**Hand-over after visit: racing club and its shop**

The club wants a ready-to-fly FPV racing quadcopter: 220 mm between diagonal motors, 5-inch propellers, digital video. Pilots fly it through goggles, crash often and repair in the pits. They expect 400 a year, at about €650 each without goggles and radio.

**Use**
- Dry weather outdoors, with dust and grass. One heat lasts 3 minutes, at about 400 W on average.
- Ready to fly, 700 g at most, with full thrust at least seven times its weight. Allow for 14 N of pull per rotor.
- With propellers on, it must fit a case compartment 340 × 300 × 110 mm.
- The camera must tilt by hand from level to 45° up. If the nose hits something flat, the lens must not take the blow.
- 100 N up or down on the end of an arm must leave no lasting bend.
- Packs change without tools. A bent arm changes with hand keys and no soldering.

**What it must take**
- The club's four-cell packs: 14.8 V, 1.5 Ah, 75 × 34 × 32 mm, XT60 plug. Other lengths turn up too.
- Their video unit: 44 × 38 × 14.4 mm, giving off up to 9 W, with two antennas. The picture must hold when the craft banks.
- Its camera: 21 mm wide, with M2 holes in its sides.

**Our side**
We are a small metal and plastics workshop that also builds circuit boards. We have no carbon laminate, and our printers take no rubbery plastics. Slides in our mould tools move only along three square axes.

The designer's answer:

## What a heat and a crash ask for

A heat takes 400 W × 0.05 h = 20 Wh. The club's pack holds 14.8 V × 1.5 Ah = 22 Wh, so its label covers a heat, with little over. With the usual fifth left in, it lasts 0.8 × 22.2 × 3600 / 400 = 160 s, which is too short.

The frame has two load cases: 14 N up at each motor in flight, and 100 N at an arm's end in a crash. The crash sizes the arm.

My first mass budget is 530 g. Metal plates and solid soft parts bring my estimate nearer 600 g, so I check with 600 g.

## Four discs round a camera

| Choice | Taken | Set aside, and why |
|---|---|---|
| Rotor plan | Wide: 173 mm apart in front, 138 mm front to rear | A square of 156 mm brings the 130 mm discs up to the camera mount's nose. The wide plan clears the mount by about 6 mm |
| Arms | Four loose, alike | Arms and plate in one piece: one bent arm scraps it all |
| Pack | Under the body | On top it covers the vents over the 9 W video unit |
| Antennas | A V lying back, 27° above and below level | Upright from the same root, the tip stands at 72 + 40.5 = 112.5 mm, over the 110 mm limit |
| Plates and arms | 7075-T6 | Steel adds about 38 cm³ × 5 g/cm³ = 190 g and breaks the mass limit |

Front and rear discs clear each other by 138.1 − 130 = 8.1 mm.

## A sandwich that gives up one arm

Each 5 mm arm lies between two 2 mm plates and runs through a corner post's screw, at 24° to the cross axis in front and 27° at the rear. A second screw sits 10 mm further out. Two screws so close together, in clearance holes, would let the motor swing sideways. A 2.5 mm dowel behind the post keys the root.

The root has two flanks, so one arm design fits all four corners. The price decides this: one program, one spare.

The arm is 10 mm wide. Two pockets from below, 3.5 mm deep, lighten it and leave a channel with a section modulus of 18.8 mm³. The tip guard's nose is 79.2 mm from the inner pocket's full section. At a yield of 500 MPa the arm bends at 500 × 18.8 / 79.2 = 119 N. In 6082-T6, with half the yield, that would be about 59 N. In flight the same section sees 14 × 48.8 / 18.8 = 36 MPa.

I estimate the arm's stiffness at 55 N/mm and its ringing near 170 Hz. That is 10,200 rpm, inside the working range, so the gyro gets a notch filter there, set to the ringing that the first flights' logs show.

## Thirty millimetres for the electronics

The posts are 30 mm long. Two boards on soft grommets, with nuts and screw ends, take 14 mm. The video unit takes 14.4 mm, and 1.6 mm is left between them.

The video unit hangs in a stretched cradle under the top plate, where seven vents open onto it. Its power and camera plugs go in from the left with the lid on, so no lead ties the lid down. Each antenna lead has a spare turn in a hollow of the antenna mount, so it can be plugged in before the unit is laid against the plate.

The speed controller loses an estimated 13 W at rated torque. A gap pad of 22 × 15 mm leads this into the clamp plate. Across 4 mm at 6 W/mK the rise is 13 × 0.004 / (6 × 0.00033) = 26 K, if all the heat goes that way.

## From pack to blade

I buy 2306 motors of 2,450 rpm/V. Each ampere gives 60 / (2π × 2450) = 0.0039 N m, so 40 A gives just over 0.15 N m. I estimate that this turns the propeller at 24,000 rpm in still air, for 12 N. There is no gearing. Two 4 × 9 × 4 mm ball bearings guide the shaft, and an end screw and washer hold it against the pull.

Four motors at 40 A draw 160 A; the pack gives 180 A. Three leads per motor run in a braided sleeve, which a 10 mm hook-and-loop band holds on top of the arm, then loop over the board's edge to their pads. One tie holds both power leads and the capacitor to the clamp plate.

## Soft parts where it lands

Tip guards, camera cheeks, battery guard, cradle and antenna mount are TPU. They take knocks, and several hold by stretching over what they grip. Our printers can't make them, so they are moulded, with 0.6° of draft.

The two antenna stalks stand 54° apart. A slide along one can't draw the other, so the lower stalk is moulded alone and snaps on a barbed spigot.

The lens swings within a radius of √(15.5² + 7²) = 17.0 mm about the tilt axis. The cheeks' noses reach 17.5 mm.

| Piece | Material | Process, and what it asks |
|---|---|---|
| Top, clamp and bottom plates | 7075-T6, 2 mm | Routed; inside corners to suit the cutter |
| Arm, 4 | 7075-T6, 5 mm | Routed and pocketed from one side, grain lengthwise |
| Post, 4 | 7075-T6 | Turned from bar, tapped at both ends |
| Tip guard, 4 | TPU | Moulded; one tool makes 1,600 a year |
| Cheeks, cradle, antenna mount, lower stalk, battery guard | TPU | Moulded; a tool each. The mount's post eyes and spigot bore lie askew to the upper stalk's slide, so they are drilled |
| Battery pad | Neoprene | Die-cut, self-adhesive |
| Two flight boards | FR4 | Placed and reflowed |

Motors, propellers, camera, video unit, antennas, pack, straps, plugs and fasteners are bought.

## Building it, and the pit bench

1. Fit the press nuts and stack screws to the clamp plate.
2. Stand the dowels and post screws up in the bottom plate. Drop the arms over them, add the clamp plate, and fit the posts and arm screws.
3. Add the motors, tip guards and sleeved leads.
4. Solder the leads to the speed controller and tie the power leads down. Add the flight controller.
5. Push the camera and its cheeks down the front posts. Screw on the lid with video unit and antennas, then plug in from the left.
6. Add pad, pack, guard and straps. Plug in and check which way each motor turns while its shaft is bare, then unplug. Fit the propellers, and plug in the pack last, out on the field.

To change an arm, the pilot takes off the pack, opens the arm's hook-and-loop band, and removes four motor screws, the tip guard's screw and the eight screws under the bottom plate. One 2 mm key fits them all. The motor stays soldered. Taking the whole bottom plate off for one arm is the price of the keyed sandwich.

## Against the brief

| Target | Verdict |
|---|---|
| 220 mm, 5-inch | Met: √(171.2² + 138.1²) = 220 mm; 5.1-inch |
| Case 340 × 300 × 110 | Met: 303 × 268 × 96 mm over the discs and antenna |
| 700 g | Met by estimate, about 600 g; to be weighed |
| Thrust seven times weight | To be tested; 4 × 12 / 5.9 = 8.1 expected |
| 3-minute heat | To be tested; takes 90% of the pack. We must ask the club whether it accepts that wear or flies 20 / (0.8 × 14.8) = 1.7 Ah |
| 14 N per rotor | Arm met at 36 MPa, against a fatigue strength of about 160 MPa; joint to be tested |
| Tilt 0 to 45° | Met, to 50°; the screws' grip is to be tested |
| Lens spared on a flat hit | Not met in a crash. A wall meets the propellers first, then the front tip guards: these reach 67.2 + 16.3 = 83.5 mm ahead of the frame's middle, the noses 61 mm. But a flat gate leg can pass between the motors and strike the noses alone. Noses lead by at least 0.5 mm at any tilt; to be tested, as they are soft. Stopping 0.6 kg from 1 m/s in 0.5 mm takes 0.3 / 0.0005 = 600 N, which squeezes them further, so they must be longer. Crush tests must say by how much; they may then show in the picture. A thin pole can still reach the lens |
| 100 N on an arm | Arm met at 119 N; screws and plates to be tested |
| Pack and arm changes | Met: packs without tools, an arm with one key and no soldering. A cable tie round the arm would also take a cutter and a new tie, and liquid thread lock a fresh drop, so the arm has a hook-and-loop band and the eight screws have nylon patches. The band's hold is to be tested, and the patches wear with use |
| Packs, video unit, camera | Met for fit: the guard is 77 mm long inside and open behind for other pack lengths, the unit has 16 mm of height, and the cheeks stand 21.1 mm apart. The video unit's cooling is to be tested |
| Picture when banking | To be tested |
| Dry outdoor use | To be tested; windings and boards are open to dust for the sake of cooling |
| €650 | Not costed; it must be priced at 400 a year before release. One arm and one tip guard for all corners, flat plates without tooling, and bought motors serve it; seven mould tools work against it |

Other weak spots: there is no fuse, and the XT60 is the only isolation. The club has yet to say whether it flies without a fuse; one in the plus lead must carry 160 A for seconds. At rated torque on all four motors the pack gives about 64 A, just over the plug's lasting 60 A, and is empty in 1.5 × 3600 / 64 = 84 s. The flight controller must hold the lasting current to 60 A. The pack lies lowest, and two openings in its guard bare the cells to stones; they must be closed.

The model that follows still has the short noses and the two openings under the cells. They must be put right before we release it to you.

design.py (build123d, millimetres) builds the pieces and their assembly, and ends with product, the parts list, where each made piece names the folder of its shop programs. Its other words: bodies: what moves as one, the first standing still; joins: how the copies of a body hold; joints: a tree, each at 0 in the pose drawn; holds_by: the pair that keeps a setting, or hand, or load; cables: drawn only; order: each copy with the way it comes from, and how far; show: about six seconds of the product at work; in_place: wound, tied or threaded where it sits; yearly: how many are made in a year; spec: the ratings, loads, sizes and flows of such a product; drives: what moves each axis; balances: it walks, flies, swims or balances. Part 1 of 2:

FILE: design.py
"""220 mm, 5-inch FPV racing quadcopter with a digital video unit. The camera looks along -y; +x is the aircraft's left."""
from functools import cache
from math import acos, cos, hypot, pi, radians, sin, sqrt, tan

from build123d import *


UP = (Align.CENTER, Align.CENTER, Align.MIN)
DOWN = (Align.CENTER, Align.CENTER, Align.MAX)

DIAGONAL = 220
PLATE_T, ARM_T, ARM_W = 2, 5, 10
SWEEPS = {-1: 24, 1: 27}  # front and rear arms, from the cross axis; each runs through its corner post
POST_X, POST_Y, POST_L = 15.25, 35.5, 30
POST_D, POST_WAIST, POST_END, POST_TAP = 6, 5, 6, 8.5
NUT_STEP = 10  # from the post out along the arm to the press nut
NUT_HOLE, NUT_KNURL, NUT_SHANK, M3_HOLE, M2_HOLE = 4.2, 4.28, 1.9, 3.2, 2.2
DOWEL_AT, DOWEL_D, DOWEL_L, DOWEL_SEAT, DOWEL_HOLE = -9, 2.5, 6, 2.48, 2.53  # behind the post: pressed into the bottom plate, it keys the arm's root
CHANNEL_W, CHANNEL_L, CHANNEL_DEEP, CHANNEL_XS = 6.4, 19, 3.5, (-21.5, -42.5)  # two pockets lighten each arm from below; the root stays solid
LOBE_R, WAIST, BOTTOM_L = 4.8, 19, 90
STACK = 30.5  # standard flight stack, 30.5 x 30.5, M3
OPENING_W, OPENING_L, OPENING_Y, OPENING_R = 21, 22, 13, 4  # two openings lighten the bottom plate and its pad
KEY_HOLE = 4.5  # lets a key through the bottom plate to each stack screw before the pad is stuck on
MOTOR_CIRCLE, MOTOR_RELIEF = 16, 8  # standard motor face 16 x 16: four M3, opposite holes 16 apart. The screws bear on the bare arm, and stop 0.7 short of the windings
HEAD_SEAT, PAD_RECESS, PAD_SUNK = 6.4, 13.6, 2  # under the motor: seats that keep the screws' heads off the ground, and a recess that lightens
PAD_LOBE, ARM_TIP, ARM_ROOT = 5.6, 25, 15.3
BODY_W, TOP_REAR, TOP_FRONT = 44, 42, -46.5
VENT_W, VENT_L, VENT_SIDE, VENT_PITCH, VENT_ROW, VENT_Y = 8.2, 13.2, 8.6, 11.3, 13.5, -4.5
CSK_D, CSK_H = 6, 1.7  # head of DIN 7991 M3
CORNER_R = 1.2  # least inside radius of a routed edge

# Battery: 4S 1500 mAh
PACK_W, PACK_L, PACK_H, PACK_FRONT, PACK_END = 34.4, 75, 32, -46, 4
STRAP_W, STRAP_T, STRAP_LAP, STRAP_YS = 15, 1.2, 26, (4.5, -11.5)
GUARD_FLOOR, GUARD_WALL, GUARD_H, GUARD_L, GUARD_RIB = 2.8, 3, 21, 77, 3  # open at the rear, for packs of any length
GRIP_W, GRIP_L, GRIP_T, GRIP_R = 37, 62, 2, 3  # the pad ends short of the post screws

# Heights above the floor
Z_GUARD = STRAP_T
Z_PACK = Z_GUARD + GUARD_FLOOR
Z_GRIP = Z_PACK + PACK_H
Z_BOTTOM = Z_GRIP + GRIP_T
Z_ARM = Z_BOTTOM + PLATE_T
Z_CLAMP = Z_ARM + ARM_T
Z_DECK = Z_CLAMP + PLATE_T
Z_TOP = Z_DECK + POST_L

# Motor 2306, heights from its mounting face
BELL_D, BELL_SKIRT, BELL_SEAM, BELL_RIM, BELL_SEAT, SEAT_D = 29, 4, 11.6, 14.3, 16, 11
SLOT_W, SPOKE_W, WINDOW_IN, WINDOW_OUT = 4.2, 2.4, 6, 12.5
BASE_T, TUBE_D, TUBE_H = 3.5, 11, 12
STATOR_D, STATOR_H, STATOR_Z, TEETH, COIL_END = 23, 6, 5.3, 12, 1.6
POLES, AIR_GAP, MAGNET_T, MAGNET_H = 14, 0.2, 1.7, 7
BEARING_BORE, BEARING_D, BEARING_W, BEARING_ZS = 4, 9, 4, (2, 8)
STUD_D, SHAFT_TOP, SHAFT_BORE, COLLAR_D, COLLAR_T = 5, 30.6, 2.6, 8, 1

# Propeller 5.1 x 5 inch. Rows: radius, leading edge, trailing edge, the heights of both, thickness
BLADES, HUB_D, HUB_H, HUB_BORE, BLADE_EDGE, BLADE_BLEND = 3, 13.6, 7.4, 5.05, 0.25, 1  # the edges are this share of the thickness
BLADE_ROWS = [(4, 3.6, -3.2, 5.0, 2.6, 3.2), (8, 5.4, -4.4, 5.6, 1.9, 2.6), (13, 7.2, -6.3, 6.5, 0.7, 2), (20, 8.8, -7.8, 6.9, -0.4, 1.7),
              (30, 9.8, -6.8, 6.9, -0.8, 1.5), (40, 9.4, -4.7, 6.8, 0.2, 1.3), (50, 7.5, -3.2, 6.5, 2.2, 1.1), (57, 5.2, -2.3, 6.1, 3.5, 0.9),
              (62, 3.0, -1.6, 5.7, 4.2, 0.8), (65, 0.8, -0.8, 5.2, 4.7, 0.6)]
CAMBER, HUB_POCKET, HUB_POCKET_AT = 0.04, 2, 4.65
PROP_NUT_D, PROP_NUT_H = 11.8, 7.1

DRAFT, PLAY = 0.6, 0.2
TIP_SOLE, TIP_ROOF, TIP_HORN, TIP_HALF, TIP_NOSE, TIP_MOUTH = 2, 1.6, 9.5, 12, 31.5, 13.4
TIP_SCREW_AT, TIP_PLAY = 16, 0.1  # each tip guard has a screw of its own, tapped into the arm, and comes off with the motor in place
CHEEK_OUT, CHEEK_STEP, CHEEK_NOSE, CHEEK_REAR, CHEEK_WEB, CHEEK_BORE = 19.4, -45, -61, -30.8, 3, 5.92  # the bore stretches over the post by hand
BLOCK_W, BLOCK_FRONT, BLOCK_REAR, BLOCK_LOW, BLOCK_PROUD = 20, 27, 41.5, -13.6, 2.2
EYE_D, EYE_LEAD, EYE_R, EYE_H = 5.8, 7, 4.4, 5  # the eyes stretch over the rear posts
BLOCK_LIP, LIP_PINCH = 2.5, 0.2  # the top plate runs so far into a groove in the block, which pinches it
HOLLOW_W, HOLLOW_L, HOLLOW_TOP = 14, 12, -1.4  # room in the block for a spare turn of each coaxial lead, open to the front and below
STALK_D, STALK_BORE, CUP_D, CUP_FLOOR, CUP_TOP, CUP_GRIP = 9.4, 4.6, 17.4, 25.5, 36.5, 0.3  # the cups are so much smaller than the antennas
STALKS = [((0, 35, -5), 27, 0), ((0, 35, -7), -27, 5)]  # root (from the top plate's underside), lean, how much shorter
SPIGOT_D, SPIGOT_BORE, SPIGOT_FROM, SPIGOT_TO, BARB_AT, BARB = 7, 4.2, 15, 22, 19.5, 0.35  # the lower stalk is a piece of its own, on a barbed spigot
ANTENNA_D, ANTENNA_L, STEM_D = 13.2, 15, 3.2
HOOK_X, HOOK_W, HOOK_T, HOOK_YS, TAB_L, TAB_H = 15.4, 3.4, 2.2, (-29.3, 20), 5.2, 1.5
NOTCH_W, NOTCH_FLOOR = 2.5, 13
BAND_T, BAND_IN, BAND_OUT, BAND_STRETCH = 1.6, 6, 10.5, 0.6  # the cradle's two bands pass inside the stack nuts and the USB socket
BAR_HALF, BAR_TOP, BAR_ARCH, KNEE = 7.5, -10, (0.7, 0.4), -8  # the cross bar and diagonals of its end walls
WING_LOW, WING_H, WING_L, WING_FRONT = -6, 4, 3, 0.6  # so far along the unit's sides, at the rear and the front

# Video
UNIT_W, UNIT_L, UNIT_H, UNIT_Y = 37.8, 44, 14.4, sum(HOOK_YS) / 2
COAX_X, COAX_DROP, COAX_OUT, STEM_END = 4.5, 6, 8, 14
PORT_DROP, HARNESS_PORT, CAMERA_PORT = 8, 10, -12  # on the unit's left side, where a finger reaches them with the lid on
CAMERA_PLUG_W, CAMERA_PLUG_H, CAMERA_PLUG_OUT = 9, 5, 2.6
CAMERA_W, CAMERA_H, CAMERA_FACE, CAMERA_BACK, LENS_D, LENS_FRONT = 21.1, 20.1, 7, 11.9, 14, 15.5
CAMERA_Y, CAMERA_Z, CAMERA_TILT = -43.5, Z_DECK + 15.5, 25

# Boards
BOARD_T, BOARD_HOLE, GROMMET_D, GROMMET_FOOT, GROMMET_LIP, THIN_NUT = 1.6, 4, 6.2, 2.2, 1.2, 1.8
ESC_W, ESC_FRONT, ESC_REAR, FC_W, BOARD_R = 44, -22, 25, 37, 3
PHASE_X, PHASE_YS = ESC_W / 2 - 1.8, (2, 6, 10)  # motor pads along both sides
COOL_W, COOL_L, COOL_SQUEEZE = 22, 15, 0.4  # a gap pad leads the speed controller's heat into the frame
POWER_X, POWER_Y, CAP_X = 7.2, 21.5, 2.5  # battery and capacitor terminals
CAP_D, CAP_L, CAP_Y, CAP_LEG, CAP_HOLE = 10, 16, 27.5, 0.6, 0.8
SOCKET_W, SOCKET_L, SOCKET_H, SOCKET_IN, PLUG_OUT, PLUG_GRIP = 10, 4.3, 2.9, 0.8, 1.8, 0.04  # JST SH, eight ways
GROMMET_H = GROMMET_FOOT + BOARD_T + GROMMET_LIP
Z_ESC = Z_DECK + THIN_NUT + GROMMET_FOOT
Z_FC = Z_ESC + GROMMET_H

# Leads. Sleeve rows: along the arm from the motor, toward the waist, height above the arm, width, thickness
LEAD_D, POWER_D, WIRE_D, SLEEVE_WALL, TIE_W, TIE_T = 1.7, 3.5, 0.8, 0.3, 2.5, 0.9
WRAP_AT, WRAP_W, WRAP_T = -51, 10, 1.2  # hook-and-loop band round each arm and its braid, opened by hand to change the arm
SHRINK_ROWS = [(-11.5, 0, 1.5, 7.4, 3), (-19, 0, 1.5, 7.2, 3), (-26, 0, 1.6, 7.6, 3.2), (-30, 0, 1.7, 7.8, 3.4), (-33, 0, 1.8, 8, 3.6)]
BRAID_END = [(u, v, z, w - 2 * SLEEVE_WALL, t - 2 * SLEEVE_WALL) for u, v, z, w, t in SHRINK_ROWS[-2:]]  # under the shrink tube
BRAID_ROWS = [(-38, 0, 2.1, 8.1, 3.8), (-43, 0, 2.2, 8.4, 4.2), (-48, 0, 2.2, 8.2, 4.2), (-53, 0, 2.2, 7.8, 4.2), (-58, 0.3, 2.7, 7.4, 4),
              (-62.5, 2.7, 3.8, 7.3, 3.5), (-66.3, 6.3, 4.1, 7.3, 3.3), (-70, 9.5, 4, 7.3, 3.2), (-73.5, 11.4, 3.9, 7.3, 3.1), (-77, 12.5, 3.9, 7.3, 3.1)]
CUFF_ROWS = [(u, v, z, w + 2 * SLEEVE_WALL, t + 2 * SLEEVE_WALL) for u, v, z, w, t in BRAID_ROWS[-2:]] + [(-79.5, 13.2, 3.7, 7.6, 3.3), (-82, 13.6, 3.5, 7.2, 2.9)]  # shrink tube at the inner end
LANE_R = 3 * LEAD_D  # of the inmost lead, round its stack nut
XT_W, XT_T, XT_L, XT_PITCH, XT_Y, XT_Z = 15.8, 8.1, 16, 7.2, 32, 20  # XT60 pair
RELIEF_X, RELIEF_Y = 8.6, 41  # two holes for the tie round power leads and capacitor
BALANCE_AT, BALANCE_TURN, BALANCE_PITCH = (31, -68, 24.5), 45, 2.5  # JST XH, five ways

# Worked out
SLOPE = tan(radians(DRAFT))
SPAN_X, SPAN_Y = (sum(f(radians(a)) for a in SWEEPS.values()) for f in (cos, sin))
SPAN, POST_ALONG = hypot(SPAN_X, SPAN_Y), 2 * (POST_X * SPAN_X + POST_Y * SPAN_Y) / hypot(SPAN_X, SPAN_Y)
ARM_REACH = (sqrt(DIAGONAL ** 2 - 4 * hypot(POST_X, POST_Y) ** 2 + POST_ALONG ** 2) - POST_ALONG) / SPAN  # post to motor
MOTOR_HOLES = [(MOTOR_CIRCLE / 2 * cos(radians(a)), MOTOR_CIRCLE / 2 * sin(radians(a))) for a in (45, 135, 225, 315)]
TIED_X = sqrt(CAP_D * POWER_D)  # a power lead that lies on the plate and against the capacitor
ARM_HOLES = [(-ARM_REACH, 0), (NUT_STEP - ARM_REACH, 0)]
VENTS = [(k * VENT_PITCH, VENT_Y) for k in (-1, 0, 1)] + [(k * VENT_PITCH / 2, VENT_Y + r * VENT_ROW) for r in (-1, 1) for k in (-1, 1)]

# Rotors: name, side in x, side in y, angle of a blade, angle of a narrow bell window
ROTORS = [("front left", 1, -1, 229, 150), ("front right", -1, -1, 330, 277), ("rear right", -1, 1, 277, 60), ("rear left", 1, 1, 207, 230)]


def corners(x, y):
    return [(sx * x, sy * y) for _, sx, sy, _, _ in ROTORS]


def on_arm(sx, sy, along, across=0):
    """A place in the frame, so far out from an arm's post and so far from its middle line, away from the waist."""
    c, s = cos(radians(SWEEPS[sy])), sin(radians(SWEEPS[sy]))
    return sx * (POST_X + along * c - across * s), sy * (POST_Y + along * s + across * c)


MOTORS = [on_arm(sx, sy, ARM_REACH) for _, sx, sy, _, _ in ROTORS]
NUTS = [on_arm(sx, sy, NUT_STEP) for _, sx, sy, _, _ in ROTORS]
DOWELS = [on_arm(sx, sy, DOWEL_AT) for _, sx, sy, _, _ in ROTORS]


def both_sides(half):
    """A closed list of corners (x, y, radius) from those of its +x half."""
    return half + [(-x, y, r) for x, y, r in half[::-1] if x]


def outline(points):
    """A face inside straight edges, each corner (x, y, radius) rounded."""
    spots, ends = [Vector(x, y) for x, y, _ in points], []
    for k, (p, (_, _, r)) in enumerate(zip(spots, points)):
        a, b = (spots[k - 1] - p).normalized(), (spots[(k + 1) % len(spots)] - p).normalized()
        half = radians(a.get_angle(b)) / 2
        ends.append((p + a * (r / tan(half)), p + (a + b).normalized() * (r / sin(half) - r), p + b * (r / tan(half))) if r else (p, p, p))
    edges = []
    for (a, m, b), (c, _, _) in zip(ends, ends[1:] + ends[:1]):
        edges += [Edge.make_three_point_arc(a, m, b)] if a != b else []
        edges.append(Edge.make_line(b, c))
    face = Face(Wire(edges))
    return face if face.normal_at().Z > 0 else -face


def turned(points):
    """A half section (radius, height, corner radius) in the XZ plane, to revolve about z."""
    return Plane.XZ * outline([(*p, 0)[:3] for p in points])


# ---------------------------------------------------------------- frame

def hook_notch(y):
    """Corners of a notch for one neck of the video cradle, from its rear flank to its front."""
    return [(18, y + NOTCH_W / 2, 1.5), (NOTCH_FLOOR, y + NOTCH_W / 2, CORNER_R), (NOTCH_FLOOR, y - NOTCH_W / 2, CORNER_R), (18, y - NOTCH_W / 2, 1.5)]


def make_top_plate():
    edge, side, dent, gap = BODY_W / 2, 20.8, 19, BLOCK_W / 2 + PLAY
    half = [(gap, BLOCK_FRONT + BLOCK_LIP, CORNER_R), (gap, TOP_REAR, 1.5), (14.8, TOP_REAR, 3), (edge, 33.5, 4), (edge, 23.5, 2), *hook_notch(HOOK_YS[1]),
            (side, 17.4, 2), (side, 10.5, 2), (dent, 8.7, 2), (dent, 4.8, 2), (side, 3, 2), (side, -12.5, 2), (dent, -14.3, 2), (dent, -18.2, 2), (side, -20, 2),
            (side, -26.8, 2), *hook_notch(HOOK_YS[0]), (edge, -33.5, 3), (edge, -39.5, 3), (17.5, -45, 4), (10.5, TOP_FRONT - 0.3, 5), (0, -43, 24)]
    vent = both_sides([(0, VENT_L / 2, CORNER_R), (VENT_W / 2, VENT_SIDE / 2, CORNER_R), (VENT_W / 2, -VENT_SIDE / 2, CORNER_R), (0, -VENT_L / 2, CORNER_R)])
    with BuildPart() as plate:
        with BuildSketch():
            add(outline(both_sides(half)))
            with Locations(*VENTS):
                add(outline(vent), mode=Mode.SUBTRACT)
        extrude(amount=PLATE_T)
        with Locations(*[(x, y, PLATE_T) for x, y in corners(POST_X, POST_Y)]):
            CounterSinkHole(M3_HOLE / 2, CSK_D / 2, counter_sink_angle=90)
    return plate.part


SQUARE_END = [(11, BOTTOM_L / 2, 4), (17, 42, 4)]


def lower_outline(front):
    """Both lower plates: a waist, and a lobe along each arm root. front: corners of the edge between the front lobes."""
    def quarter(sy, end):
        lobe = [(*on_arm(1, sy, NUT_STEP + LOBE_R, across), 4.2) for across in (LOBE_R, -LOBE_R - 0.4)]
        return [(x, sy * y, r) for x, y, r in end] + lobe + [(WAIST, sy * 19, 12)]
    return outline(both_sides(quarter(1, SQUARE_END) + quarter(-1, front)[::-1]))


def make_clamp_plate():
    with BuildPart() as plate:
        with BuildSketch():
            add(lower_outline([(0, 38, 20), (11, 41.5, 6), (18, 41.8, 8)]))
            with Locations((0, 17.5), (0, -17.5)):
                RectangleRounded(13, 15, 4, mode=Mode.SUBTRACT)  # lightening, and air for the speed controller
        extrude(amount=PLATE_T)
        with Locations(*corners(POST_X, POST_Y), *corners(STACK / 2, STACK / 2), (RELIEF_X, RELIEF_Y), (-RELIEF_X, RELIEF_Y)):
            Hole(M3_HOLE / 2)
        with Locations(*NUTS):
            Hole(NUT_HOLE / 2)
    return plate.part


def make_bottom_plate():
    with BuildPart() as plate:
        with BuildSketch():
            add(lower_outline(SQUARE_END))
            with GridLocations(0, 2 * OPENING_Y, 1, 2):
                RectangleRounded(OPENING_W, OPENING_L, OPENING_R, mode=Mode.SUBTRACT)
            with Locations((0, 39), (0, -39)):
                RectangleRounded(15, 6, 2.5, mode=Mode.SUBTRACT)  # lightening
        extrude(amount=PLATE_T)
        with Locations(*NUTS):
            Hole(M3_HOLE / 2)
        with Locations(*[Location((x, y, 0), (180, 0, 0)) for x, y in corners(POST_X, POST_Y)]):  # flush heads, which can't dent the battery
            CounterSinkHole(M3_HOLE / 2, CSK_D / 2, counter_sink_angle=90)
        with Locations(*corners(STACK / 2, STACK / 2)):
            Hole(KEY_HOLE / 2)
        with Locations(*DOWELS):
            Hole(DOWEL_SEAT / 2)
    return plate.part


@cache
def arm_outline():
    """Along +x with the motor at the origin. The root has two flanks, of which one lies within 0.3 of the opposite arm's."""
    root, w, lobe = -ARM_REACH - ARM_ROOT, ARM_W / 2, MOTOR_HOLES[0][0] + PAD_LOBE
    half = [(root, 3, 0.5), (root + (w - 3) * tan(radians(SWEEPS[-1])), w, 0.5), (-15.5, w, 8), (-8, lobe + 1.2, 5), (0, lobe - 2, 6),
            (8, lobe + 1, 4.5), (12.5, 5.5, 4), (ARM_TIP + 4, 0, 2)]
    return outline(half + [(x, -y, r) for x, y, r in half[::-1] if y])


def make_arm():
    with BuildPart() as arm:
        extrude(arm_outline(), ARM_T)
        with Locations(*ARM_HOLES, *MOTOR_HOLES):
            Hole(M3_HOLE / 2)
        Hole(MOTOR_RELIEF / 2)
        with Locations((DOWEL_AT - ARM_REACH, 0)):
            Hole(DOWEL_HOLE / 2)
        with Locations((TIP_SCREW_AT, 0)):
            Hole(1.5)  # M3
        with BuildSketch():
            with Locations(*[(x, 0) for x in CHANNEL_XS]):
                SlotOverall(CHANNEL_L, CHANNEL_W)
        extrude(amount=CHANNEL_DEEP, mode=Mode.SUBTRACT)
        with BuildSketch():
            Circle(PAD_RECESS / 2)
            with Locations(*MOTOR_HOLES):
                Circle(HEAD_SEAT / 2)
        extrude(amount=PAD_SUNK, mode=Mode.SUBTRACT)
    return arm.part


POST_TAP_DRILL, POST_DRILLED, POST_RAMP, POST_CHAMFER = 2.5, 10.5, 1.5, 0.4


def make_post():
    r, waist, c = POST_D / 2, POST_WAIST / 2, POST_CHAMFER
    end = [(0, POST_DRILLED + 0.75), (POST_TAP_DRILL / 2, POST_DRILLED), (POST_TAP_DRILL / 2, POST_TAP), (1.5, POST_TAP), (1.5, 0),
           (r - c, 0), (r, c), (r, POST_END), (waist, POST_END + POST_RAMP)]
    with BuildPart() as post:
        revolve(turned(end + [(x, POST_L - z) for x, z in end[::-1]]), Axis.Z)
    return post.part


# ---------------------------------------------------------------- red parts

def tip_pocket():
    """The arm's tip, with play."""
    with BuildSketch() as pocket:
        add(arm_outline())
        offset(amount=TIP_PLAY)
    return pocket.sketch


def make_tip_guard():
    """A sock over the arm's tip, in the arm's coordinates."""
    with BuildPart() as guard:
        with BuildSketch(Plane.XY.offset(-TIP_SOLE)) as plan:
            with BuildLine():
                ThreePointArc((TIP_HORN, -TIP_HALF), (21, -8.4), (TIP_NOSE, 0))
                ThreePointArc((TIP_NOSE, 0), (21, 8.4), (TIP_HORN, TIP_HALF))
                Line((TIP_HORN, TIP_HALF), (TIP_HORN, -TIP_HALF))
            make_face()
            fillet(plan.vertices().sort_by(Axis.X)[-1], 3)
        extrude(amount=TIP_SOLE + ARM_T + TIP_ROOF, taper=DRAFT)
        fillet(guard.edges().group_by(Axis.Z)[-1].filter_by(GeomType.LINE, reverse=True), 1.2)
        extrude(tip_pocket(), ARM_T + TIP_PLAY, mode=Mode.SUBTRACT)
        with Locations((0, 0, ARM_T)):
            Cylinder(TIP_MOUTH, 2 * TIP_ROOF, align=UP, mode=Mode.SUBTRACT)  # clears the motor's base
        with Locations((TIP_SCREW_AT, 0)):
            Cylinder(M3_HOLE / 2, TIP_SOLE, align=DOWN, mode=Mode.SUBTRACT)
    return guard.part


def make_left_cheek():
    """In the frame's x and y, standing on z = 0."""
    inner, screw = CAMERA_W / 2, (CAMERA_Y, CAMERA_Z - Z_DECK)
    with BuildPart() as cheek:
        with BuildSketch(Plane.YZ.offset(inner)):
            add(outline([(CHEEK_REAR, 0, 0), (CHEEK_REAR, POST_L, 0), (CHEEK_STEP, POST_L, 0), (-54.5, 28.2, 8), (CHEEK_NOSE, 23.8, 1.5),
                         (CHEEK_NOSE, 13.2, 1.5), (CHEEK_STEP, 0, 0)]))
        extrude(amount=CHEEK_OUT - inner + 1, taper=DRAFT)
        with BuildSketch(Plane.XY.offset(-1)):
            add(outline([(inner - 1, CHEEK_REAR + 0.1, 0), (CHEEK_OUT, CHEEK_REAR + 0.1, 3), (CHEEK_OUT, CHEEK_STEP + 1, 1), (17.4, CHEEK_STEP - 0.6, 0.5),
                         (15.3, CHEEK_NOSE + 0.9, 0), (inner + 2, CHEEK_NOSE - 1, 0), (inner - 1, CHEEK_NOSE - 1, 0)]))
        extrude(amount=POST_L + 2, mode=Mode.INTERSECT)
        with Locations((POST_X, -POST_Y, 0)):
            Cylinder(CHEEK_BORE / 2, POST_L, align=UP, mode=Mode.SUBTRACT)
            Cone(POST_D / 2 + 0.4, POST_D / 2 - 0.2, 0.9, align=UP, mode=Mode.SUBTRACT)
        with BuildSketch(Plane.YZ.offset(inner + CHEEK_WEB)):  # recess for the screw's head
            with Locations(screw):
                SlotOverall(7.4, 4.4)
        extrude(amount=CHEEK_OUT - inner, taper=-DRAFT, mode=Mode.SUBTRACT)
        with BuildSketch(Plane.YZ.offset(inner)):  # cored out beside the camera
            with Locations((CAMERA_Y, screw[1] + 7.8), (CAMERA_Y, screw[1] - 7.8)):
                RectangleRounded(7, 8, 1.5)
        extrude(amount=4.8, taper=DRAFT, mode=Mode.SUBTRACT)
        with BuildSketch(Plane.YZ):
            with Locations(screw):
                Circle(M2_HOLE / 2)
        extrude(amount=CHEEK_OUT, mode=Mode.SUBTRACT)
    return cheek.part


def make_right_cheek():
    with BuildPart() as cheek:
        add(make_left_cheek())
        mirror(about=Plane.YZ, mode=Mode.REPLACE)
    return cheek.part


def stalk_place(root, lean, short):
    """z runs out along the stalk."""
    return Location(root, (lean - 90, 0, 0)) * Location((0, 0, -short))


def stalk_section(start):
    """The half section of a stalk's outside."""
    r, cup = STALK_D / 2, CUP_D / 2
    return turned([(0, start), (r, start), (r, CUP_FLOOR - 5.5, 6), (cup, CUP_FLOOR + 0.5, 7), (cup - 0.2, CUP_TOP, 1.2), (0, CUP_TOP)])


def stalk_core(start, beyond=1):
    """The half section of its inside: the lead's bore, and the cup that grips the antenna."""
    bore, seat = STALK_BORE / 2, (ANTENNA_D - CUP_GRIP) / 2
    mouth = [(seat + SLOPE * (CUP_TOP - CUP_FLOOR), CUP_TOP - 0.6), (seat + 0.5, CUP_TOP), (seat + 0.5 + SLOPE * beyond, CUP_TOP + beyond), (0, CUP_TOP + beyond)]
    return turned([(0, start), (bore, start), (bore + SLOPE * (CUP_FLOOR - start), CUP_FLOOR), (seat, CUP_FLOOR), *mouth])


def hollow_plan(length):
    """The roof of the block's hollow, so far forward from its rear wall."""
    rear = BLOCK_FRONT + HOLLOW_L
    return Plane.XY.offset(HOLLOW_TOP) * outline(both_sides([(HOLLOW_W / 2, rear, 1.5), (HOLLOW_W / 2 + 1.5 * SLOPE * length, rear - length, 0)]))


def antenna_mount_moulding():
    """Before it is drilled. In the frame's x and y; z = 0 is the top plate's underside."""
    top, neck, spigot = PLATE_T + BLOCK_PROUD, BLOCK_FRONT + BLOCK_LIP, SPIGOT_D / 2
    (upper, lower), short = (stalk_place(*s) for s in STALKS), STALKS[1][2]
    with BuildPart() as ears:
        with BuildSketch(Plane.YZ):
            with Locations((POST_Y - 1, -EYE_H / 2)):
                Rectangle(4 * EYE_R, EYE_H)
        extrude(amount=POST_X + EYE_R + 1, both=True, taper=DRAFT)
        with BuildSketch(Plane.XY.offset(1)):
            add(outline(both_sides([(HOLLOW_W / 2, POST_Y + EYE_R + 0.3, 0), (POST_X + EYE_R, POST_Y + EYE_R, 4), (POST_X + EYE_R, POST_Y - EYE_R, 4), (HOLLOW_W / 2, neck, 0)])))
        extrude(amount=-EYE_H - 2, mode=Mode.INTERSECT)
    with BuildPart() as mount:
        with BuildSketch(Plane.YZ):
            add(outline([(BLOCK_FRONT, BLOCK_LOW, 1), (BLOCK_REAR, BLOCK_LOW, 1), (BLOCK_REAR, top, 1.2), (BLOCK_FRONT, top, 1.2),
                         (BLOCK_FRONT, PLATE_T + 0.3, 0), (BLOCK_FRONT + 0.6, PLATE_T - LIP_PINCH, 0), (neck, PLATE_T - LIP_PINCH, 0), (neck, 0, 0), (BLOCK_FRONT, 0, 0)]))
        extrude(amount=BLOCK_W / 2, both=True, taper=DRAFT)
        with BuildSketch(Plane.XZ.offset(-BLOCK_REAR - 1)):  # rounds the upper and lower side edges
            add(outline(both_sides([(BLOCK_W / 2, top + 0.1, 1.4), (BLOCK_W / 2, BLOCK_LOW - 0.1, 1.4)])))
        extrude(amount=BLOCK_REAR - BLOCK_FRONT + 2, mode=Mode.INTERSECT)
        with BuildSketch(Plane.XY.offset(BLOCK_LOW - 1)):  # and the upright ones
            add(outline(both_sides([(BLOCK_W / 2, BLOCK_REAR + 0.1, 1), (BLOCK_W / 2, BLOCK_FRONT - 0.1, 2)])))
        extrude(amount=top - BLOCK_LOW + 2, mode=Mode.INTERSECT)
        with BuildSketch(Plane.XY.offset(-0.4)):  # clears the round corners of the plate's slot
            with Locations((BLOCK_W / 2, neck), (-BLOCK_W / 2, neck)):
                Rectangle(2, 2, rotation=45)
        extrude(amount=PLATE_T + 0.6, mode=Mode.SUBTRACT)
        add(ears.part)
        revolve(upper * stalk_section(0), Axis(upper))
        revolve(lower * turned([(0, short), (STALK_D / 2, short), (STALK_D / 2, SPIGOT_FROM), (spigot, SPIGOT_FROM), (spigot, BARB_AT), (spigot + BARB, BARB_AT),
                                (spigot - 0.2, SPIGOT_TO), (0, SPIGOT_TO)]), Axis(lower))
        extrude(hollow_plan(HOLLOW_L + 1), BLOCK_LOW - 2, dir=(0, 0, 1), mode=Mode.SUBTRACT)
        revolve(upper * stalk_core(2), Axis(upper), mode=Mode.SUBTRACT)
    return mount.part


def make_antenna_mount():
    with BuildPart() as mount:
        add(antenna_mount_moulding())
        with Locations(*[Location((x, POST_Y, -EYE_H), (180, 0, 0)) for x in (POST_X, -POST_X)]):
            CounterSinkHole(EYE_D / 2, EYE_LEAD / 2, counter_sink_angle=90)
        with Locations(stalk_place(*STALKS[1]) * Pos(0, 0, STALKS[1][2] + 2)):
            Cylinder(SPIGOT_BORE / 2, SPIGOT_TO, align=UP, mode=Mode.SUBTRACT)
    return mount.part


def stalk_socket(beyond=1):
    """The half section of the lower stalk's socket, which stretches over the spigot and its barb."""
    r = SPIGOT_D / 2 - 0.05
    return turned([(0, SPIGOT_FROM - beyond), (r + 0.3 + SLOPE * beyond, SPIGOT_FROM - beyond), (r + 0.3, SPIGOT_FROM), (r, SPIGOT_FROM + 0.5), (r, BARB_AT - 0.4), (r + BARB, BARB_AT - 0.05),
                   (r + BARB, BARB_AT + 0.3), (r - 0.15, SPIGOT_TO + 0.2), (0, SPIGOT_TO + 0.2)])


def make_lower_stalk():
    with BuildPart() as stalk:
        revolve(stalk_section(SPIGOT_FROM), Axis.Z)
        revolve(stalk_core(SPIGOT_TO), Axis.Z, mode=Mode.SUBTRACT)
        revolve(stalk_socket(), Axis.Z, mode=Mode.SUBTRACT)
    return stalk.part


def make_video_cradle():
    """A stretchy sling that hangs from four notches and pulls the video unit up against the top plate, with about 20 N. It is drawn as moulded, shorter
    than it sits. About the unit's middle."""
    hook, end, side = HOOK_YS[1] - UNIT_Y, UNIT_L / 2 - PLAY, UNIT_W / 2 - 0.1
    floor = BAND_STRETCH - UNIT_H
    low, x0, x1, back = floor - BAND_T, HOOK_X - HOOK_W / 2, HOOK_X + HOOK_W / 2, hook + HOOK_T / 2

    def drafted(size, z):
        return size - SLOPE * abs(z - WING_LOW)
    with BuildPart() as wall:  # the rear one: two diagonals and a cross bar, under the antenna plugs and over the flight controller's socket
        with BuildSketch(Plane.YZ):
            add(outline([(end + SLOPE * (low - floor), low, 0), (drafted(end + BAND_T, low), low, 0), (end + BAND_T, WING_LOW, 0), (drafted(end + BAND_T, 0), -0.4, 0), (end - SLOPE * floor, -0.4, 0)]))
        extrude(amount=x1 + 1, both=True)
        with BuildSketch(Plane.YZ.offset(x0)):  # a rib runs up into each neck
            add(outline([(end + 1, WING_LOW - 1, 0), (back + SLOPE * -WING_LOW, WING_LOW, 0), (back, -0.4, 0), (end + 1, -0.4, 0)]))
        rib = extrude(amount=HOOK_W + 1)
        mirror(rib, Plane.YZ)
        with BuildSketch(Plane.XZ.offset(-back - 1)):
            add(outline(both_sides([(BAR_HALF, BAR_TOP, 1.5), (x0 - 1.2, -0.3, 0), (x1, -0.3, 0), (x1 + 0.1, WING_LOW, 0), (x1, KNEE, 0), (BAND_OUT, low, 0), (BAND_IN, low, 0),
                                    (BAND_IN - BAR_ARCH[0], floor + BAR_ARCH[1], 0)])))
        extrude(amount=back + 2 - end, mode=Mode.INTERSECT)
        with BuildSketch(Plane.XY.offset(-0.4)):
            with Locations((HOOK_X, hook), (-HOOK_X, hook)):
                Rectangle(HOOK_W, HOOK_T)
        extrude(amount=PLATE_T + 0.4)
        with BuildSketch(Plane.YZ.offset(x0)):
            add(outline([(hook - TAB_L / 2, PLATE_T, 0), (hook + TAB_L / 2, PLATE_T, 0), (hook + TAB_L / 2, PLATE_T + TAB_H, 1.1), (hook - TAB_L / 2, PLATE_T + TAB_H, 1.1)]))
        tab = extrude(amount=HOOK_W)
        mirror(tab, Plane.YZ)
        with BuildSketch(Plane.XY.offset(WING_LOW)):  # a wing round each corner of the unit
            add(outline([(x1 - 1, end + 0.2, 0), (side, end + 0.2, 2.5), (side, end - WING_L, 0), (side + BAND_T, end - WING_L, 0), (side + BAND_T, end + BAND_T - 0.1, 2.8), (x1 - 1, end + BAND_T - 0.1, 0)]))
        wing = extrude(amount=WING_H, taper=DRAFT)
        mirror(wing, Plane.YZ)
    with BuildPart() as cradle:
        with BuildSketch(Plane.XY.offset(low)):
            with GridLocations(BAND_IN + BAND_OUT, 0, 2, 1):
                Rectangle(BAND_OUT - BAND_IN, 2 * end + BAND_T)
        extrude(amount=BAND_T)
        with PolarLocations(0, 2):
            add(wall.part)
        with BuildSketch(Plane.XY.offset(WING_LOW)):
            with Locations((0, WING_FRONT + WING_L / 2 - end)):
                Rectangle(2 * UNIT_W, WING_L)
        extrude(amount=WING_H, taper=-DRAFT, mode=Mode.SUBTRACT)
    return cradle.part


def make_battery_guard():
    """In the frame's x and y: a skid under the pack, with a wall in front of it."""
    front, rear = PACK_FRONT - PLAY, PACK_FRONT + GUARD_L
    with BuildPart() as guard:
        with BuildSketch():
            with Locations((0, (front - GUARD_WALL + rear) / 2)):
                Rectangle(PACK_W, rear - front + GUARD_WALL)
        extrude(amount=GUARD_H + 1, taper=DRAFT)
        with BuildSketch(Plane.YZ):
            add(outline([(front - GUARD_WALL - 0.1, -1, 0), (rear + 1, -1, 0), (rear + 1, GUARD_FLOOR, 0), (front + SLOPE * GUARD_H, GUARD_FLOOR, 1.5),
                         (front, GUARD_H, 0.6), (front - GUARD_WALL - 0.1, GUARD_H, 1.2)]))
        extrude(amount=PACK_W, both=True, mode=Mode.INTERSECT)
        with BuildSketch():  # lightening
            with Locations((0, -33), (0, 22)):
                RectangleRounded(22, 11, 4)
            with Locations((0, sum(STRAP_YS) / 2)):
                RectangleRounded(22, 24, 4)
        extrude(amount=GUARD_FLOOR, taper=-DRAFT, mode=Mode.SUBTRACT)
        with BuildSketch():  # a rib on each side of the straps keeps the guard from sliding out
            with Locations(*[(0, y + way * (STRAP_W / 2 + PLAY + GUARD_RIB / 2)) for y, way in zip(STRAP_YS, (1, -1))]):
                RectangleRounded(PACK_W - 2, GUARD_RIB, 1)
        extrude(amount=-STRAP_T, taper=10)
    return guard.part


def make_battery_pad():
    with BuildPart() as pad:
        with BuildSketch():
            RectangleRounded(GRIP_W, GRIP_L, GRIP_R)
            with GridLocations(0, 2 * OPENING_Y, 1, 2):
                RectangleRounded(OPENING_W, OPENING_L, OPENING_R, mode=Mode.SUBTRACT)
        extrude(amount=GRIP_T)
    return pad.part


# ---------------------------------------------------------------- propellers (bought)

def mean_line(row, share):
    """The point of a blade section's camber line at that share of the chord."""
    r, lead, trail, z_lead, z_trail, _ = row
    return Vector(r, lead + (trail - lead) * share, z_lead + (z_trail - z_lead) * share + 4 * CAMBER * (lead - trail) * share * (1 - share))


def blade_section(row):
    """An aerofoil across the blade, with a narrow land at each edge."""
    shares, fullness = (0, 0.08, 0.3, 0.55, 0.8, 1), (0, 0.55, 1, 0.85, 0.45, 0)
    halves = [Vector(0, 0, row[5] * (BLADE_EDGE + (1 - BLADE_EDGE) * f) / 2) for f in fullness]
    upper, lower = ([mean_line(row, s) + h * way for s, h in zip(shares, halves)] for way in (1, -1))
    return Face(Wire([Edge.make_spline(upper, parameters=shares), Edge.make_line(upper[-1], lower[-1]),
                      Edge.make_spline(lower, parameters=shares), Edge.make_line(lower[0], upper[0])]))


@cache
def make_anticlockwise_propeller():
    r = HUB_D / 2
    with BuildPart() as blade:
        loft([blade_section(row) for row in BLADE_ROWS])
    with BuildPart() as propeller:
        with Locations(Rot(0, 0, 180)):
            Cylinder(r, HUB_H, align=UP)
        with PolarLocations(0, BLADES):
            add(blade.part)
        fillet([e for e in propeller.edges() if all(abs(hypot(p.X, p.Y) - r) < 0.01 and 0 < p.Z < HUB_H for p in map(e.position_at, (0, 0.5, 1)))], BLADE_BLEND)  # each blade's root
        Cone(HUB_BORE / 2, HUB_BORE / 2 + 0.07, HUB_H, align=UP, mode=Mode.SUBTRACT)  # standard 5 mm propeller bore
        with BuildSketch():  # the hub is cored out from below
            with PolarLocations(HUB_POCKET_AT, 2 * BLADES, 90 / BLADES):
                Circle(HUB_POCKET / 2)
        extrude(amount=HUB_H - 1.8, taper=1, mode=Mode.SUBTRACT)
    return propeller.part


def make_clockwise_propeller():
    with BuildPart() as propeller:
        add(make_anticlockwise_propeller())
        mirror(about=Plane.XZ, mode=Mode.REPLACE)
    return propeller.part


def make_propeller_nut():
    with BuildPart() as nut:  # flanged nylon-insert nut M5
        with BuildSketch():
            RegularPolygon(4, 6, major_radius=False)
        extrude(amount=4.8)
        Cone(12, 3.9, 4.8, align=UP, mode=Mode.INTERSECT)
        revolve(turned([(0, 0), (PROP_NUT_D / 2, 0), (PROP_NUT_D / 2, 1, 0.3), (3.85, 1.7), (3.85, PROP_NUT_H, 0.9), (2.8, PROP_NUT_H), (2.8, PROP_NUT_H - 0.3), (0, PROP_NUT_H - 0.3)]), Axis.Z)
        Hole(STUD_D / 2)
    return nut.part


# ---------------------------------------------------------------- motor (bought)

def make_motor_base():
    with BuildPart() as base:
        with BuildSketch():
            Circle(12.4)
            with PolarLocations(12.6, 4):
                Circle(4.6, mode=Mode.SUBTRACT)  # open to the windings; the leads leave through one gap
        extrude(amount=BASE_T)
        fillet(base.edges().filter_by(Axis.Z), 0.6)
        Cylinder(TUBE_D / 2, TUBE_H, align=UP)
        Cylinder(TUBE_D / 2 + 0.5, STATOR_Z, align=UP)
        Hole(BEARING_D / 2 - 0.6)
        Cylinder(BEARING_D / 2, BEARING_ZS[0] + BEARING_W, align=UP, mode=Mode.SUBTRACT)
        with Locations((0, 0, BEARING_ZS[1])):
            Cylinder(BEARING_D / 2, BEARING_W, align=UP, mode=Mode.SUBTRACT)
        with Locations(*MOTOR_HOLES):
            Hole(1.5)
    return base.part


TOOTH_W, YOKE_R, SHOE_R = 1.6, 6.6, 10.7


def make_motor_stator():
    with BuildPart() as stator:
        with BuildSketch(Plane.XY.offset(STATOR_Z)):
            Circle(STATOR_D / 2)
            Circle(SHOE_R, mode=Mode.SUBTRACT)
            with PolarLocations(STATOR_D / 2, TEETH, 180 / TEETH):
                Rectangle(3, 1.3, mode=Mode.SUBTRACT)
            with PolarLocations((YOKE_R + SHOE_R) / 2, TEETH):
                Rectangle(SHOE_R - YOKE_R + 0.6, TOOTH_W)
            Circle(YOKE_R)
            Circle(TUBE_D / 2, mode=Mode.SUBTRACT)
        extrude(amount=STATOR_H)
    return stator.part


def make_motor_windings():
    """Twelve coils of four turns' width, and the ring of wires that links them underneath."""
    turns, first, last = 4, YOKE_R + 0.2, SHOE_R - 0.3
    step = (last - first) / turns
    with BuildPart() as coil:
        for k in range(turns):
            width = 2 * (first + k * step) * tan(radians(180 / TEETH)) - 0.3
            with BuildSketch(Plane.YZ.offset(first + k * step)):
                with Locations((0, STATOR_Z + STATOR_H / 2)):
                    RectangleRounded(width, STATOR_H + 2 * COIL_END - 0.5 * (k in (0, turns - 1)) - 0.2 * (k % 2), 1.4)
                    Rectangle(TOOTH_W, STATOR_H, mode=Mode.SUBTRACT)
            extrude(amount=step)
    with BuildPart() as windings:
        with PolarLocations(0, TEETH):
            add(coil.part)
        revolve(turned([(6.2, STATOR_Z - 1.2), (first + 0.4, STATOR_Z - 1.2), (first + 0.4, STATOR_Z - 0.3), (6.2, STATOR_Z - 0.3)]), Axis.Z)
    return windings.part


def make_motor_bearing_outer_ring():
    with BuildPart() as ring:  # 684 ZZ, with its shields
        r = BEARING_D / 2
        revolve(turned([(2.85, 0.3), (3.8, 0.3), (3.8, 0), (r, 0), (r, BEARING_W), (3.8, BEARING_W), (3.8, BEARING_W - 0.3), (2.85, BEARING_W - 0.3)]), Axis.Z)
    return ring.part


def make_motor_bearing_inner_ring():
    with BuildPart() as ring:
        Cylinder(2.8, BEARING_W, align=UP)
        Hole(BEARING_BORE / 2)
    return ring.part


MAGNET_IN = STATOR_D / 2 + AIR_GAP
MAGNET_OUT = MAGNET_IN + MAGNET_T
MAGNET_Z = STATOR_Z + (STATOR_H - MAGNET_H) / 2


def make_motor_bell():
    r, roof = BELL_D / 2, BELL_RIM - 1.1
    with BuildPart() as bell:
        revolve(turned([(2, TUBE_H), (2.8, TUBE_H), (2.8, TUBE_H + 0.5), (5, roof), (WINDOW_OUT - 0.3, roof), (WINDOW_OUT - 0.3, MAGNET_Z + MAGNET_H), (MAGNET_OUT, MAGNET_Z + MAGNET_H),
                        (MAGNET_OUT, BELL_SEAM), (r, BELL_SEAM), (r, BELL_RIM - 1.2), (r - 1.1, BELL_RIM), (WINDOW_OUT, BELL_RIM), (SEAT_D / 2, BELL_RIM + 0.9),
                        (SEAT_D / 2, BELL_SEAT), (COLLAR_D / 2, BELL_SEAT), (COLLAR_D / 2, BELL_SEAT - COLLAR_T), (2, BELL_SEAT - COLLAR_T)]), Axis.Z)
        with BuildSketch(Plane.XY.offset(TUBE_H)) as windows:
            Circle(WINDOW_OUT)
            Circle(WINDOW_IN, mode=Mode.SUBTRACT)
            with PolarLocations(r / 2, 3):
                with GridLocations(0, SLOT_W + SPOKE_W, 1, 2):
                    Rectangle(r, SPOKE_W, mode=Mode.SUBTRACT)  # three pairs of parallel spokes
            fillet(windows.vertices(), 0.7)
        extrude(amount=BELL_SEAT, mode=Mode.SUBTRACT)
        with BuildSketch(Plane.XY.offset(BELL_RIM - 0.3)):  # a groove along each spoke
            with PolarLocations(8.7, 3):
                with GridLocations(0, SLOT_W + SPOKE_W, 1, 2):
                    SlotOverall(7, 0.9)
        extrude(amount=2, mode=Mode.SUBTRACT)
    return bell.part


def make_motor_flux_ring():
    with BuildPart() as ring:
        r = BELL_D / 2
        revolve(turned([(MAGNET_OUT, BELL_SKIRT), (r - 0.3, BELL_SKIRT), (r, BELL_SKIRT + 0.3), (r, BELL_SEAM - 0.2), (r - 0.2, BELL_SEAM), (MAGNET_OUT, BELL_SEAM)]), Axis.Z)
    return ring.part


def make_motor_magnets():
    """Fourteen arc magnets in their bed of epoxy."""
    with BuildPart() as magnets:
        with BuildSketch(Plane.XY.offset(MAGNET_Z)):
            Circle(MAGNET_OUT)
            Circle(MAGNET_IN, mode=Mode.SUBTRACT)
            with PolarLocations(MAGNET_IN, POLES):
                Rectangle(2 * MAGNET_T - 0.5, 1, mode=Mode.SUBTRACT)
        extrude(amount=MAGNET_H)
    return magnets.part


def make_motor_shaft():
    foot, bore = BEARING_ZS[0], SHAFT_BORE / 2
    with BuildPart() as shaft:
        revolve(turned([(1.25, foot), (BEARING_BORE / 2, foot), (BEARING_BORE / 2, BELL_SEAT - COLLAR_T), (COLLAR_D / 2, BELL_SEAT - COLLAR_T), (COLLAR_D / 2, BELL_SEAT),
                        (STUD_D / 2, BELL_SEAT), (STUD_D / 2, SHAFT_TOP - 0.4), (STUD_D / 2 - 0.4, SHAFT_TOP), (bore, SHAFT_TOP), (bore, 8), (1.25, 8)]), Axis.Z)
    return shaft.part


def make_motor_washer():
    with BuildPart() as washer:
        Cylinder(2.8, 0.5, align=DOWN)
        Hole(1.3)
    return washer.part


def make_motor_end_screw():
    return button_screw(2.5, 4, 4.7, 1.3, 1.5)


# ---------------------------------------------------------------- fasteners (bought)

def key_socket(size):
    return Face(Wire.make_polygon([(size / sqrt(3) * cos(radians(a)), size / sqrt(3) * sin(radians(a))) for a in range(0, 360, 60)]))


def button_screw(d, length, head_d=5.7, head_h=1.65, key=2):
    with BuildPart() as screw:
        revolve(turned([(0, -length), (d / 2 - 0.35, -length), (d / 2, 0.35 - length), (d / 2, 0), (head_d / 2, 0), (head_d / 2, 0.3), (head_d * 0.36, head_h, 1.2), (0, head_h)]), Axis.Z)
        extrude(Pos(0, 0, head_h) * key_socket(key), -0.65 * head_h, mode=Mode.SUBTRACT)
    return screw.part


def make_guard_screw():
    return button_screw(3, 6)


def make_motor_screw():
    return button_screw(3, 6)


def make_arm_screw():
    return button_screw(3, 10)


def make_stack_screw():
    return button_screw(3, 16)


def make_dowel():
    with BuildPart() as dowel:
        Cylinder(DOWEL_D / 2, DOWEL_L, align=UP)
        chamfer(dowel.edges().filter_by(GeomType.CIRCLE), 0.25)
    return dowel.part


def countersunk_screw(length):
    with BuildPart() as screw:
        revolve(turned([(0, -length), (1.2, -length), (1.5, 0.3 - length), (1.5, -1.5), (CSK_D / 2, 0), (0, 0)]), Axis.Z)
        extrude(key_socket(2), -CSK_H, mode=Mode.SUBTRACT)
    return screw.part


def make_top_screw():
    return countersunk_screw(8)


def make_post_screw():
    return countersunk_screw(16)


def make_camera_screw():
    with BuildPart() as screw:
        revolve(turned([(0, -6), (0.75, -6), (1, -5.75), (1, 0), (1.9, 0), (1.9, 2, 0.2), (0, 2)]), Axis.Z)
        extrude(Pos(0, 0, 2) * key_socket(1.5), -1.1, mode=Mode.SUBTRACT)
    return screw.part


def make_press_nut():
    with BuildPart() as nut:
        revolve(turned([(1.5, -NUT_SHANK), (NUT_KNURL / 2 - 0.3, -NUT_SHANK), (NUT_KNURL / 2, 0.3 - NUT_SHANK), (NUT_KNURL / 2, 0), (3.15, 0), (3.15, 1.5, 0.3), (1.5, 1.5)]), Axis.Z)
    return nut.part


def make_stack_nut():
    with BuildPart() as nut:
        extrude(key_socket(5.5), THIN_NUT)
        revolve(turned([(1.5, 0), (2.7, 0), (3.2, 0.3), (3.2, THIN_NUT - 0.3), (2.7, THIN_NUT), (1.5, THIN_NUT)]), Axis.Z, mode=Mode.INTERSECT)
    return nut.part


def make_grommet():
    r, waist, top = GROMMET_D / 2, BOARD_HOLE / 2, GROMMET_FOOT + BOARD_T
    with BuildPart() as grommet:
        revolve(turned([(1.5, 0), (r, 0, 0.4), (r, GROMMET_FOOT), (waist, GROMMET_FOOT), (waist, top), (r, top), (r, GROMMET_H, 0.4), (1.5, GROMMET_H)]), Axis.Z)
    return grommet.part


# ---------------------------------------------------------------- boards

def make_speed_controller():
    with BuildPart() as board:
        with BuildSketch():
            with Locations((0, (ESC_FRONT + ESC_REAR) / 2)):
                RectangleRounded(ESC_W, ESC_REAR - ESC_FRONT, BOARD_R)
        extrude(amount=BOARD_T)
        with Locations(*corners(STACK / 2, STACK / 2)):
            Hole(BOARD_HOLE / 2)
        with Locations((CAP_X, POWER_Y), (-CAP_X, POWER_Y)):
            Hole(CAP_HOLE / 2)
    return board.part


def make_flight_controller():
    with BuildPart() as board:
        with BuildSketch():
            RectangleRounded(FC_W, FC_W, BOARD_R)
        extrude(amount=BOARD_T)
        with Locations(*corners(STACK / 2, STACK / 2)):
            Hole(BOARD_HOLE / 2)
    return board.part


def make_thermal_pad():
    """Drawn free: the speed controller squeezes it, and its small parts sink in."""
    with BuildPart() as pad:
        with BuildSketch():
            RectangleRounded(COOL_W, COOL_L, 3)
        extrude(amount=Z_ESC - Z_DECK + COOL_SQUEEZE)
    return pad.part


def make_harness_socket():
    """On z = 0, its mouth at y = 0 and open toward -y."""
    with BuildPart() as socket:
        with Locations((0, SOCKET_L / 2, 0)):
            Box(SOCKET_W, SOCKET_L, SOCKET_H, align=UP)
        with Locations((0, 0, SOCKET_H / 2)):
            Box(SOCKET_W - 1.2, 6, SOCKET_H - 1, mode=Mode.SUBTRACT)
    return socket.part


def make_harness_plug():
    """In the socket's coordinates."""
    with BuildPart() as plug:
        with Locations((0, 1.5, SOCKET_H / 2)):
            Box(SOCKET_W - 1.2 + PLUG_GRIP, 3, SOCKET_H - 1)
        with Locations((0, -PLUG_OUT / 2, SOCKET_H / 2)):
            Box(SOCKET_W, PLUG_OUT, SOCKET_H - 0.4)
    return plug.part


def make_capacitor():
    """Lies on z = 0 along +y from its rubber bung; the legs bend down to the speed controller."""
    r, reach, board = CAP_D / 2, POWER_Y - CAP_Y, Z_ESC + BOARD_T - Z_DECK
    with BuildPart() as can:
        revolve(Location((0, 0, r), (-90, 0, 0)) * turned([(0, 0), (r, 0, 0.5), (r, 1.4), (r - 0.4, 2), (r, 2.6), (r, CAP_L, 0.6), (0, CAP_L)]), Axis((0, 0, r), (0, 1, 0)))
        for x in (-CAP_X, CAP_X):
            with BuildLine() as leg:
                FilletPolyline((x, 0.5, board + 1.2), (x, reach, board + 1.2), (x, reach, board - BOARD_T - 0.4), radius=0.8)
            with BuildSketch(Plane(leg.line @ 0, z_dir=leg.line % 0)):
                Circle(CAP_LEG / 2)
            sweep()
    return can.part

# ---------------------------------------------------------------- video (bought)

def make_camera_case():
    """About its tilt axis, looking along -y."""
    w, h = CAMERA_W / 2, CAMERA_H / 2
    with BuildPart() as case:
        with BuildSketch(Plane.XZ.offset(CAMERA_FACE)):
            RectangleRounded(CAMERA_W, CAMERA_H, 2)
        extrude(amount=-CAMERA_FACE - CAMERA_BACK)
        chamfer(case.faces().sort_by(Axis.Y)[-1].edges(), 1)
        chamfer(case.faces().sort_by(Axis.Y)[0].edges(), 0.4)
        with BuildSketch(Plane.XZ.offset(CAMERA_FACE)):
            Circle(6.6)
        extrude(amount=3.4)
        with BuildSketch(Plane.XZ.offset(CAMERA_FACE)):  # wells of the case's own screws
            with Locations((w - 2.8, h - 2.8), (2.8 - w, h - 2.8)):
                Circle(1.6)
        extrude(amount=-1.2, mode=Mode.SUBTRACT)
        with Locations((0, 3 - CAMERA_FACE, h)):
            with GridLocations(1.8, 0, 9, 1):
                Box(0.9, 3, 1.2, mode=Mode.SUBTRACT)  # cooling ribs
        with Locations(Plane.YZ.offset(w), Plane.YZ.offset(-w)):
            Cylinder(1, 8, mode=Mode.SUBTRACT)  # M2 side holes
    return case.part


def make_camera_lens():
    r, back = LENS_D / 2, CAMERA_FACE + 3.4
    with BuildPart() as lens:
        revolve(Rot(90, 0, 0) * turned([(0, back), (r, back, 0.3), (r, LENS_FRONT - 1.6), (r - 0.25, LENS_FRONT - 1.4), (r, LENS_FRONT - 1.2), (r, LENS_FRONT, 0.5), (4.6, LENS_FRONT),
                                        (3.7, LENS_FRONT - 0.6), (3.7, LENS_FRONT - 1.4), (0, LENS_FRONT - 1.4)]), Axis.Y)
    return lens.part


def make_camera_glass():
    with BuildPart() as glass:
        with BuildSketch():
            with BuildLine():
                Polyline((3.7, 0.8 - LENS_FRONT), (3.7, 1.4 - LENS_FRONT), (0, 1.4 - LENS_FRONT), (0, 0.1 - LENS_FRONT))
                TangentArc((0, 0.1 - LENS_FRONT), (3.7, 0.8 - LENS_FRONT), tangent=(1, 0))
            make_face()
        revolve(axis=Axis.Y)
    return glass.part


def make_video_unit():
    """Its top is z = 0."""
    with BuildPart() as unit:
        with BuildSketch():
            RectangleRounded(UNIT_W, UNIT_L, 2.6)
        extrude(amount=-UNIT_H)
        chamfer(unit.edges().group_by(Axis.Z)[0] + unit.edges().group_by(Axis.Z)[-1], 0.5)
        with Locations((0, 5.6 - UNIT_L / 2, 0)):
            Box(UNIT_W, 0.3, 0.6, mode=Mode.SUBTRACT)  # seam of the front cover
        with BuildSketch(*[Plane.XY.offset(z) for z in (3 - UNIT_H, -5)]):  # seams of the case
            RectangleRounded(UNIT_W + 1, UNIT_L + 1, 3)
            RectangleRounded(UNIT_W - 0.5, UNIT_L - 0.5, 2.4, mode=Mode.SUBTRACT)
        extrude(amount=0.3, mode=Mode.SUBTRACT)
        with Locations((0, UNIT_L / 2, 0)):
            Box(2 * COAX_X + 4, 8, 5, mode=Mode.SUBTRACT)  # step over the antenna sockets
        with Locations((-UNIT_W / 2, 8, -7.5)):
            Box(4, 12, 1.2, mode=Mode.SUBTRACT)  # card slot
        with Locations((UNIT_W / 2, HARNESS_PORT, -PORT_DROP)):
            Box(6, SOCKET_W - 1.2, SOCKET_H - 1, mode=Mode.SUBTRACT)  # harness socket
        with Locations((UNIT_W / 2, CAMERA_PORT, -PORT_DROP)):
            Box(4, CAMERA_PLUG_W - 2, 2, mode=Mode.SUBTRACT)  # camera socket
        with Locations(Plane.XZ.offset(-UNIT_L / 2)):
            with Locations((COAX_X, -COAX_DROP), (-COAX_X, -COAX_DROP)):
                Cylinder(1.2, 6, mode=Mode.SUBTRACT)  # MMCX sockets
    return unit.part


def make_antenna():
    """In its stalk's coordinates."""
    r, top = ANTENNA_D / 2, CUP_FLOOR + ANTENNA_L
    with BuildPart() as antenna:
        revolve(turned([(0, STEM_END), (STEM_D / 2 - 0.5, STEM_END), (STEM_D / 2, STEM_END + 1.5), (STEM_D / 2, CUP_FLOOR), (r - 0.5, CUP_FLOOR), (r, CUP_FLOOR + 0.5), (r, top, 1.2), (0, top)]), Axis.Z)
    return antenna.part


def make_camera_plug():
    """Pushed in along -x; its lead leaves downward."""
    with BuildPart() as plug:
        with Locations((CAMERA_PLUG_OUT / 2, 0, 0)):
            Box(CAMERA_PLUG_OUT, CAMERA_PLUG_W, CAMERA_PLUG_H)
        chamfer(plug.faces().sort_by(Axis.X)[-1].edges(), 0.4)
        with Locations((-1, 0, 0)):
            Box(2, CAMERA_PLUG_W - 2 + PLUG_GRIP, 2)
    return plug.part


def make_antenna_plug():
    """MMCX plug, pushed in along -y."""
    with BuildPart() as plug:
        revolve(Rot(-90, 0, 0) * turned([(0, -3), (0.9, -3), (1.2, -2.7), (1.2, 0), (1.8, 0), (1.8, 4, 0.3), (1.2, 4), (1.2, COAX_OUT), (0, COAX_OUT)]), Axis.Y)
    return plug.part


# ---------------------------------------------------------------- battery and leads (bought)

def make_battery():
    """Four pouch cells in shrink wrap; from its front end along +y."""
    with BuildPart() as pack:
        with BuildSketch(Plane.XZ.offset(-PACK_END)):
            with Locations((0, PACK_H / 2)):
                RectangleRounded(PACK_W, PACK_H, 2)
                with GridLocations(PACK_W + 7.4, PACK_H / 4, 2, 3):
                    Circle(4, mode=Mode.SUBTRACT)  # the wrap sinks in between the cells
        extrude(amount=PACK_END - PACK_L)
        chamfer(pack.faces().sort_by(Axis.Y)[-1].edges(), 0.6)
    return pack.part


def make_battery_end_cover():
    """Foam and tape over the cells' tabs."""
    with BuildPart() as cover:
        with BuildSketch(Plane.XZ):
            with Locations((0, PACK_H / 2)):
                RectangleRounded(PACK_W - 2, PACK_H, 2.5)
        extrude(amount=-PACK_END)
        fillet(cover.faces().sort_by(Axis.Y)[0].edges(), 2)
    return cover.part


def make_balance_plug():
    """The wires enter at y = 0; it points along -y."""
    with BuildPart() as plug:
        with Locations((0, -3.75, 0)):
            Box(13.2, 7.5, 4)
        with Locations((0, -0.4, 0.3)):
            Box(14.8, 0.8, 4.8)
        with Locations((-5.6, -4, 2.3), (5.6, -4, 2.3)):
            Box(0.9, 6.4, 0.8)  # keys
        with Locations((0, -5.6, 2)):
            with GridLocations(BALANCE_PITCH, 0, 5, 1):
                Box(1, 2.4, 1.2, mode=Mode.SUBTRACT)  # windows of the contacts' barbs
        with Locations((0, -7.5, 0)):
            with GridLocations(BALANCE_PITCH, 0, 5, 1):
                Box(1.1, 3, 1.1, mode=Mode.SUBTRACT)
    return plug.part


def xt60_section(inset):
    """Keyed by two cut corners; in the XZ plane, wide along z."""
    t, w = XT_T / 2 - inset, XT_W / 2 - inset
    return Plane.XZ * outline(both_sides([(t - 2.4, w, 0.4), (t, w - 2.4, 0.4), (t, -w, 0.6)]))


def make_battery_plug():
    """XT60 socket: its body lies toward -y, its nose toward +y."""
    with BuildPart() as plug:
        extrude(xt60_section(0), XT_L - 4)
        extrude(xt60_section(0.8), -7)
        with Locations(Plane.XZ.offset(-7)):
            with GridLocations(0, XT_PITCH, 1, 2):
                Cylinder(1.75, 13, mode=Mode.SUBTRACT)
    return plug.part
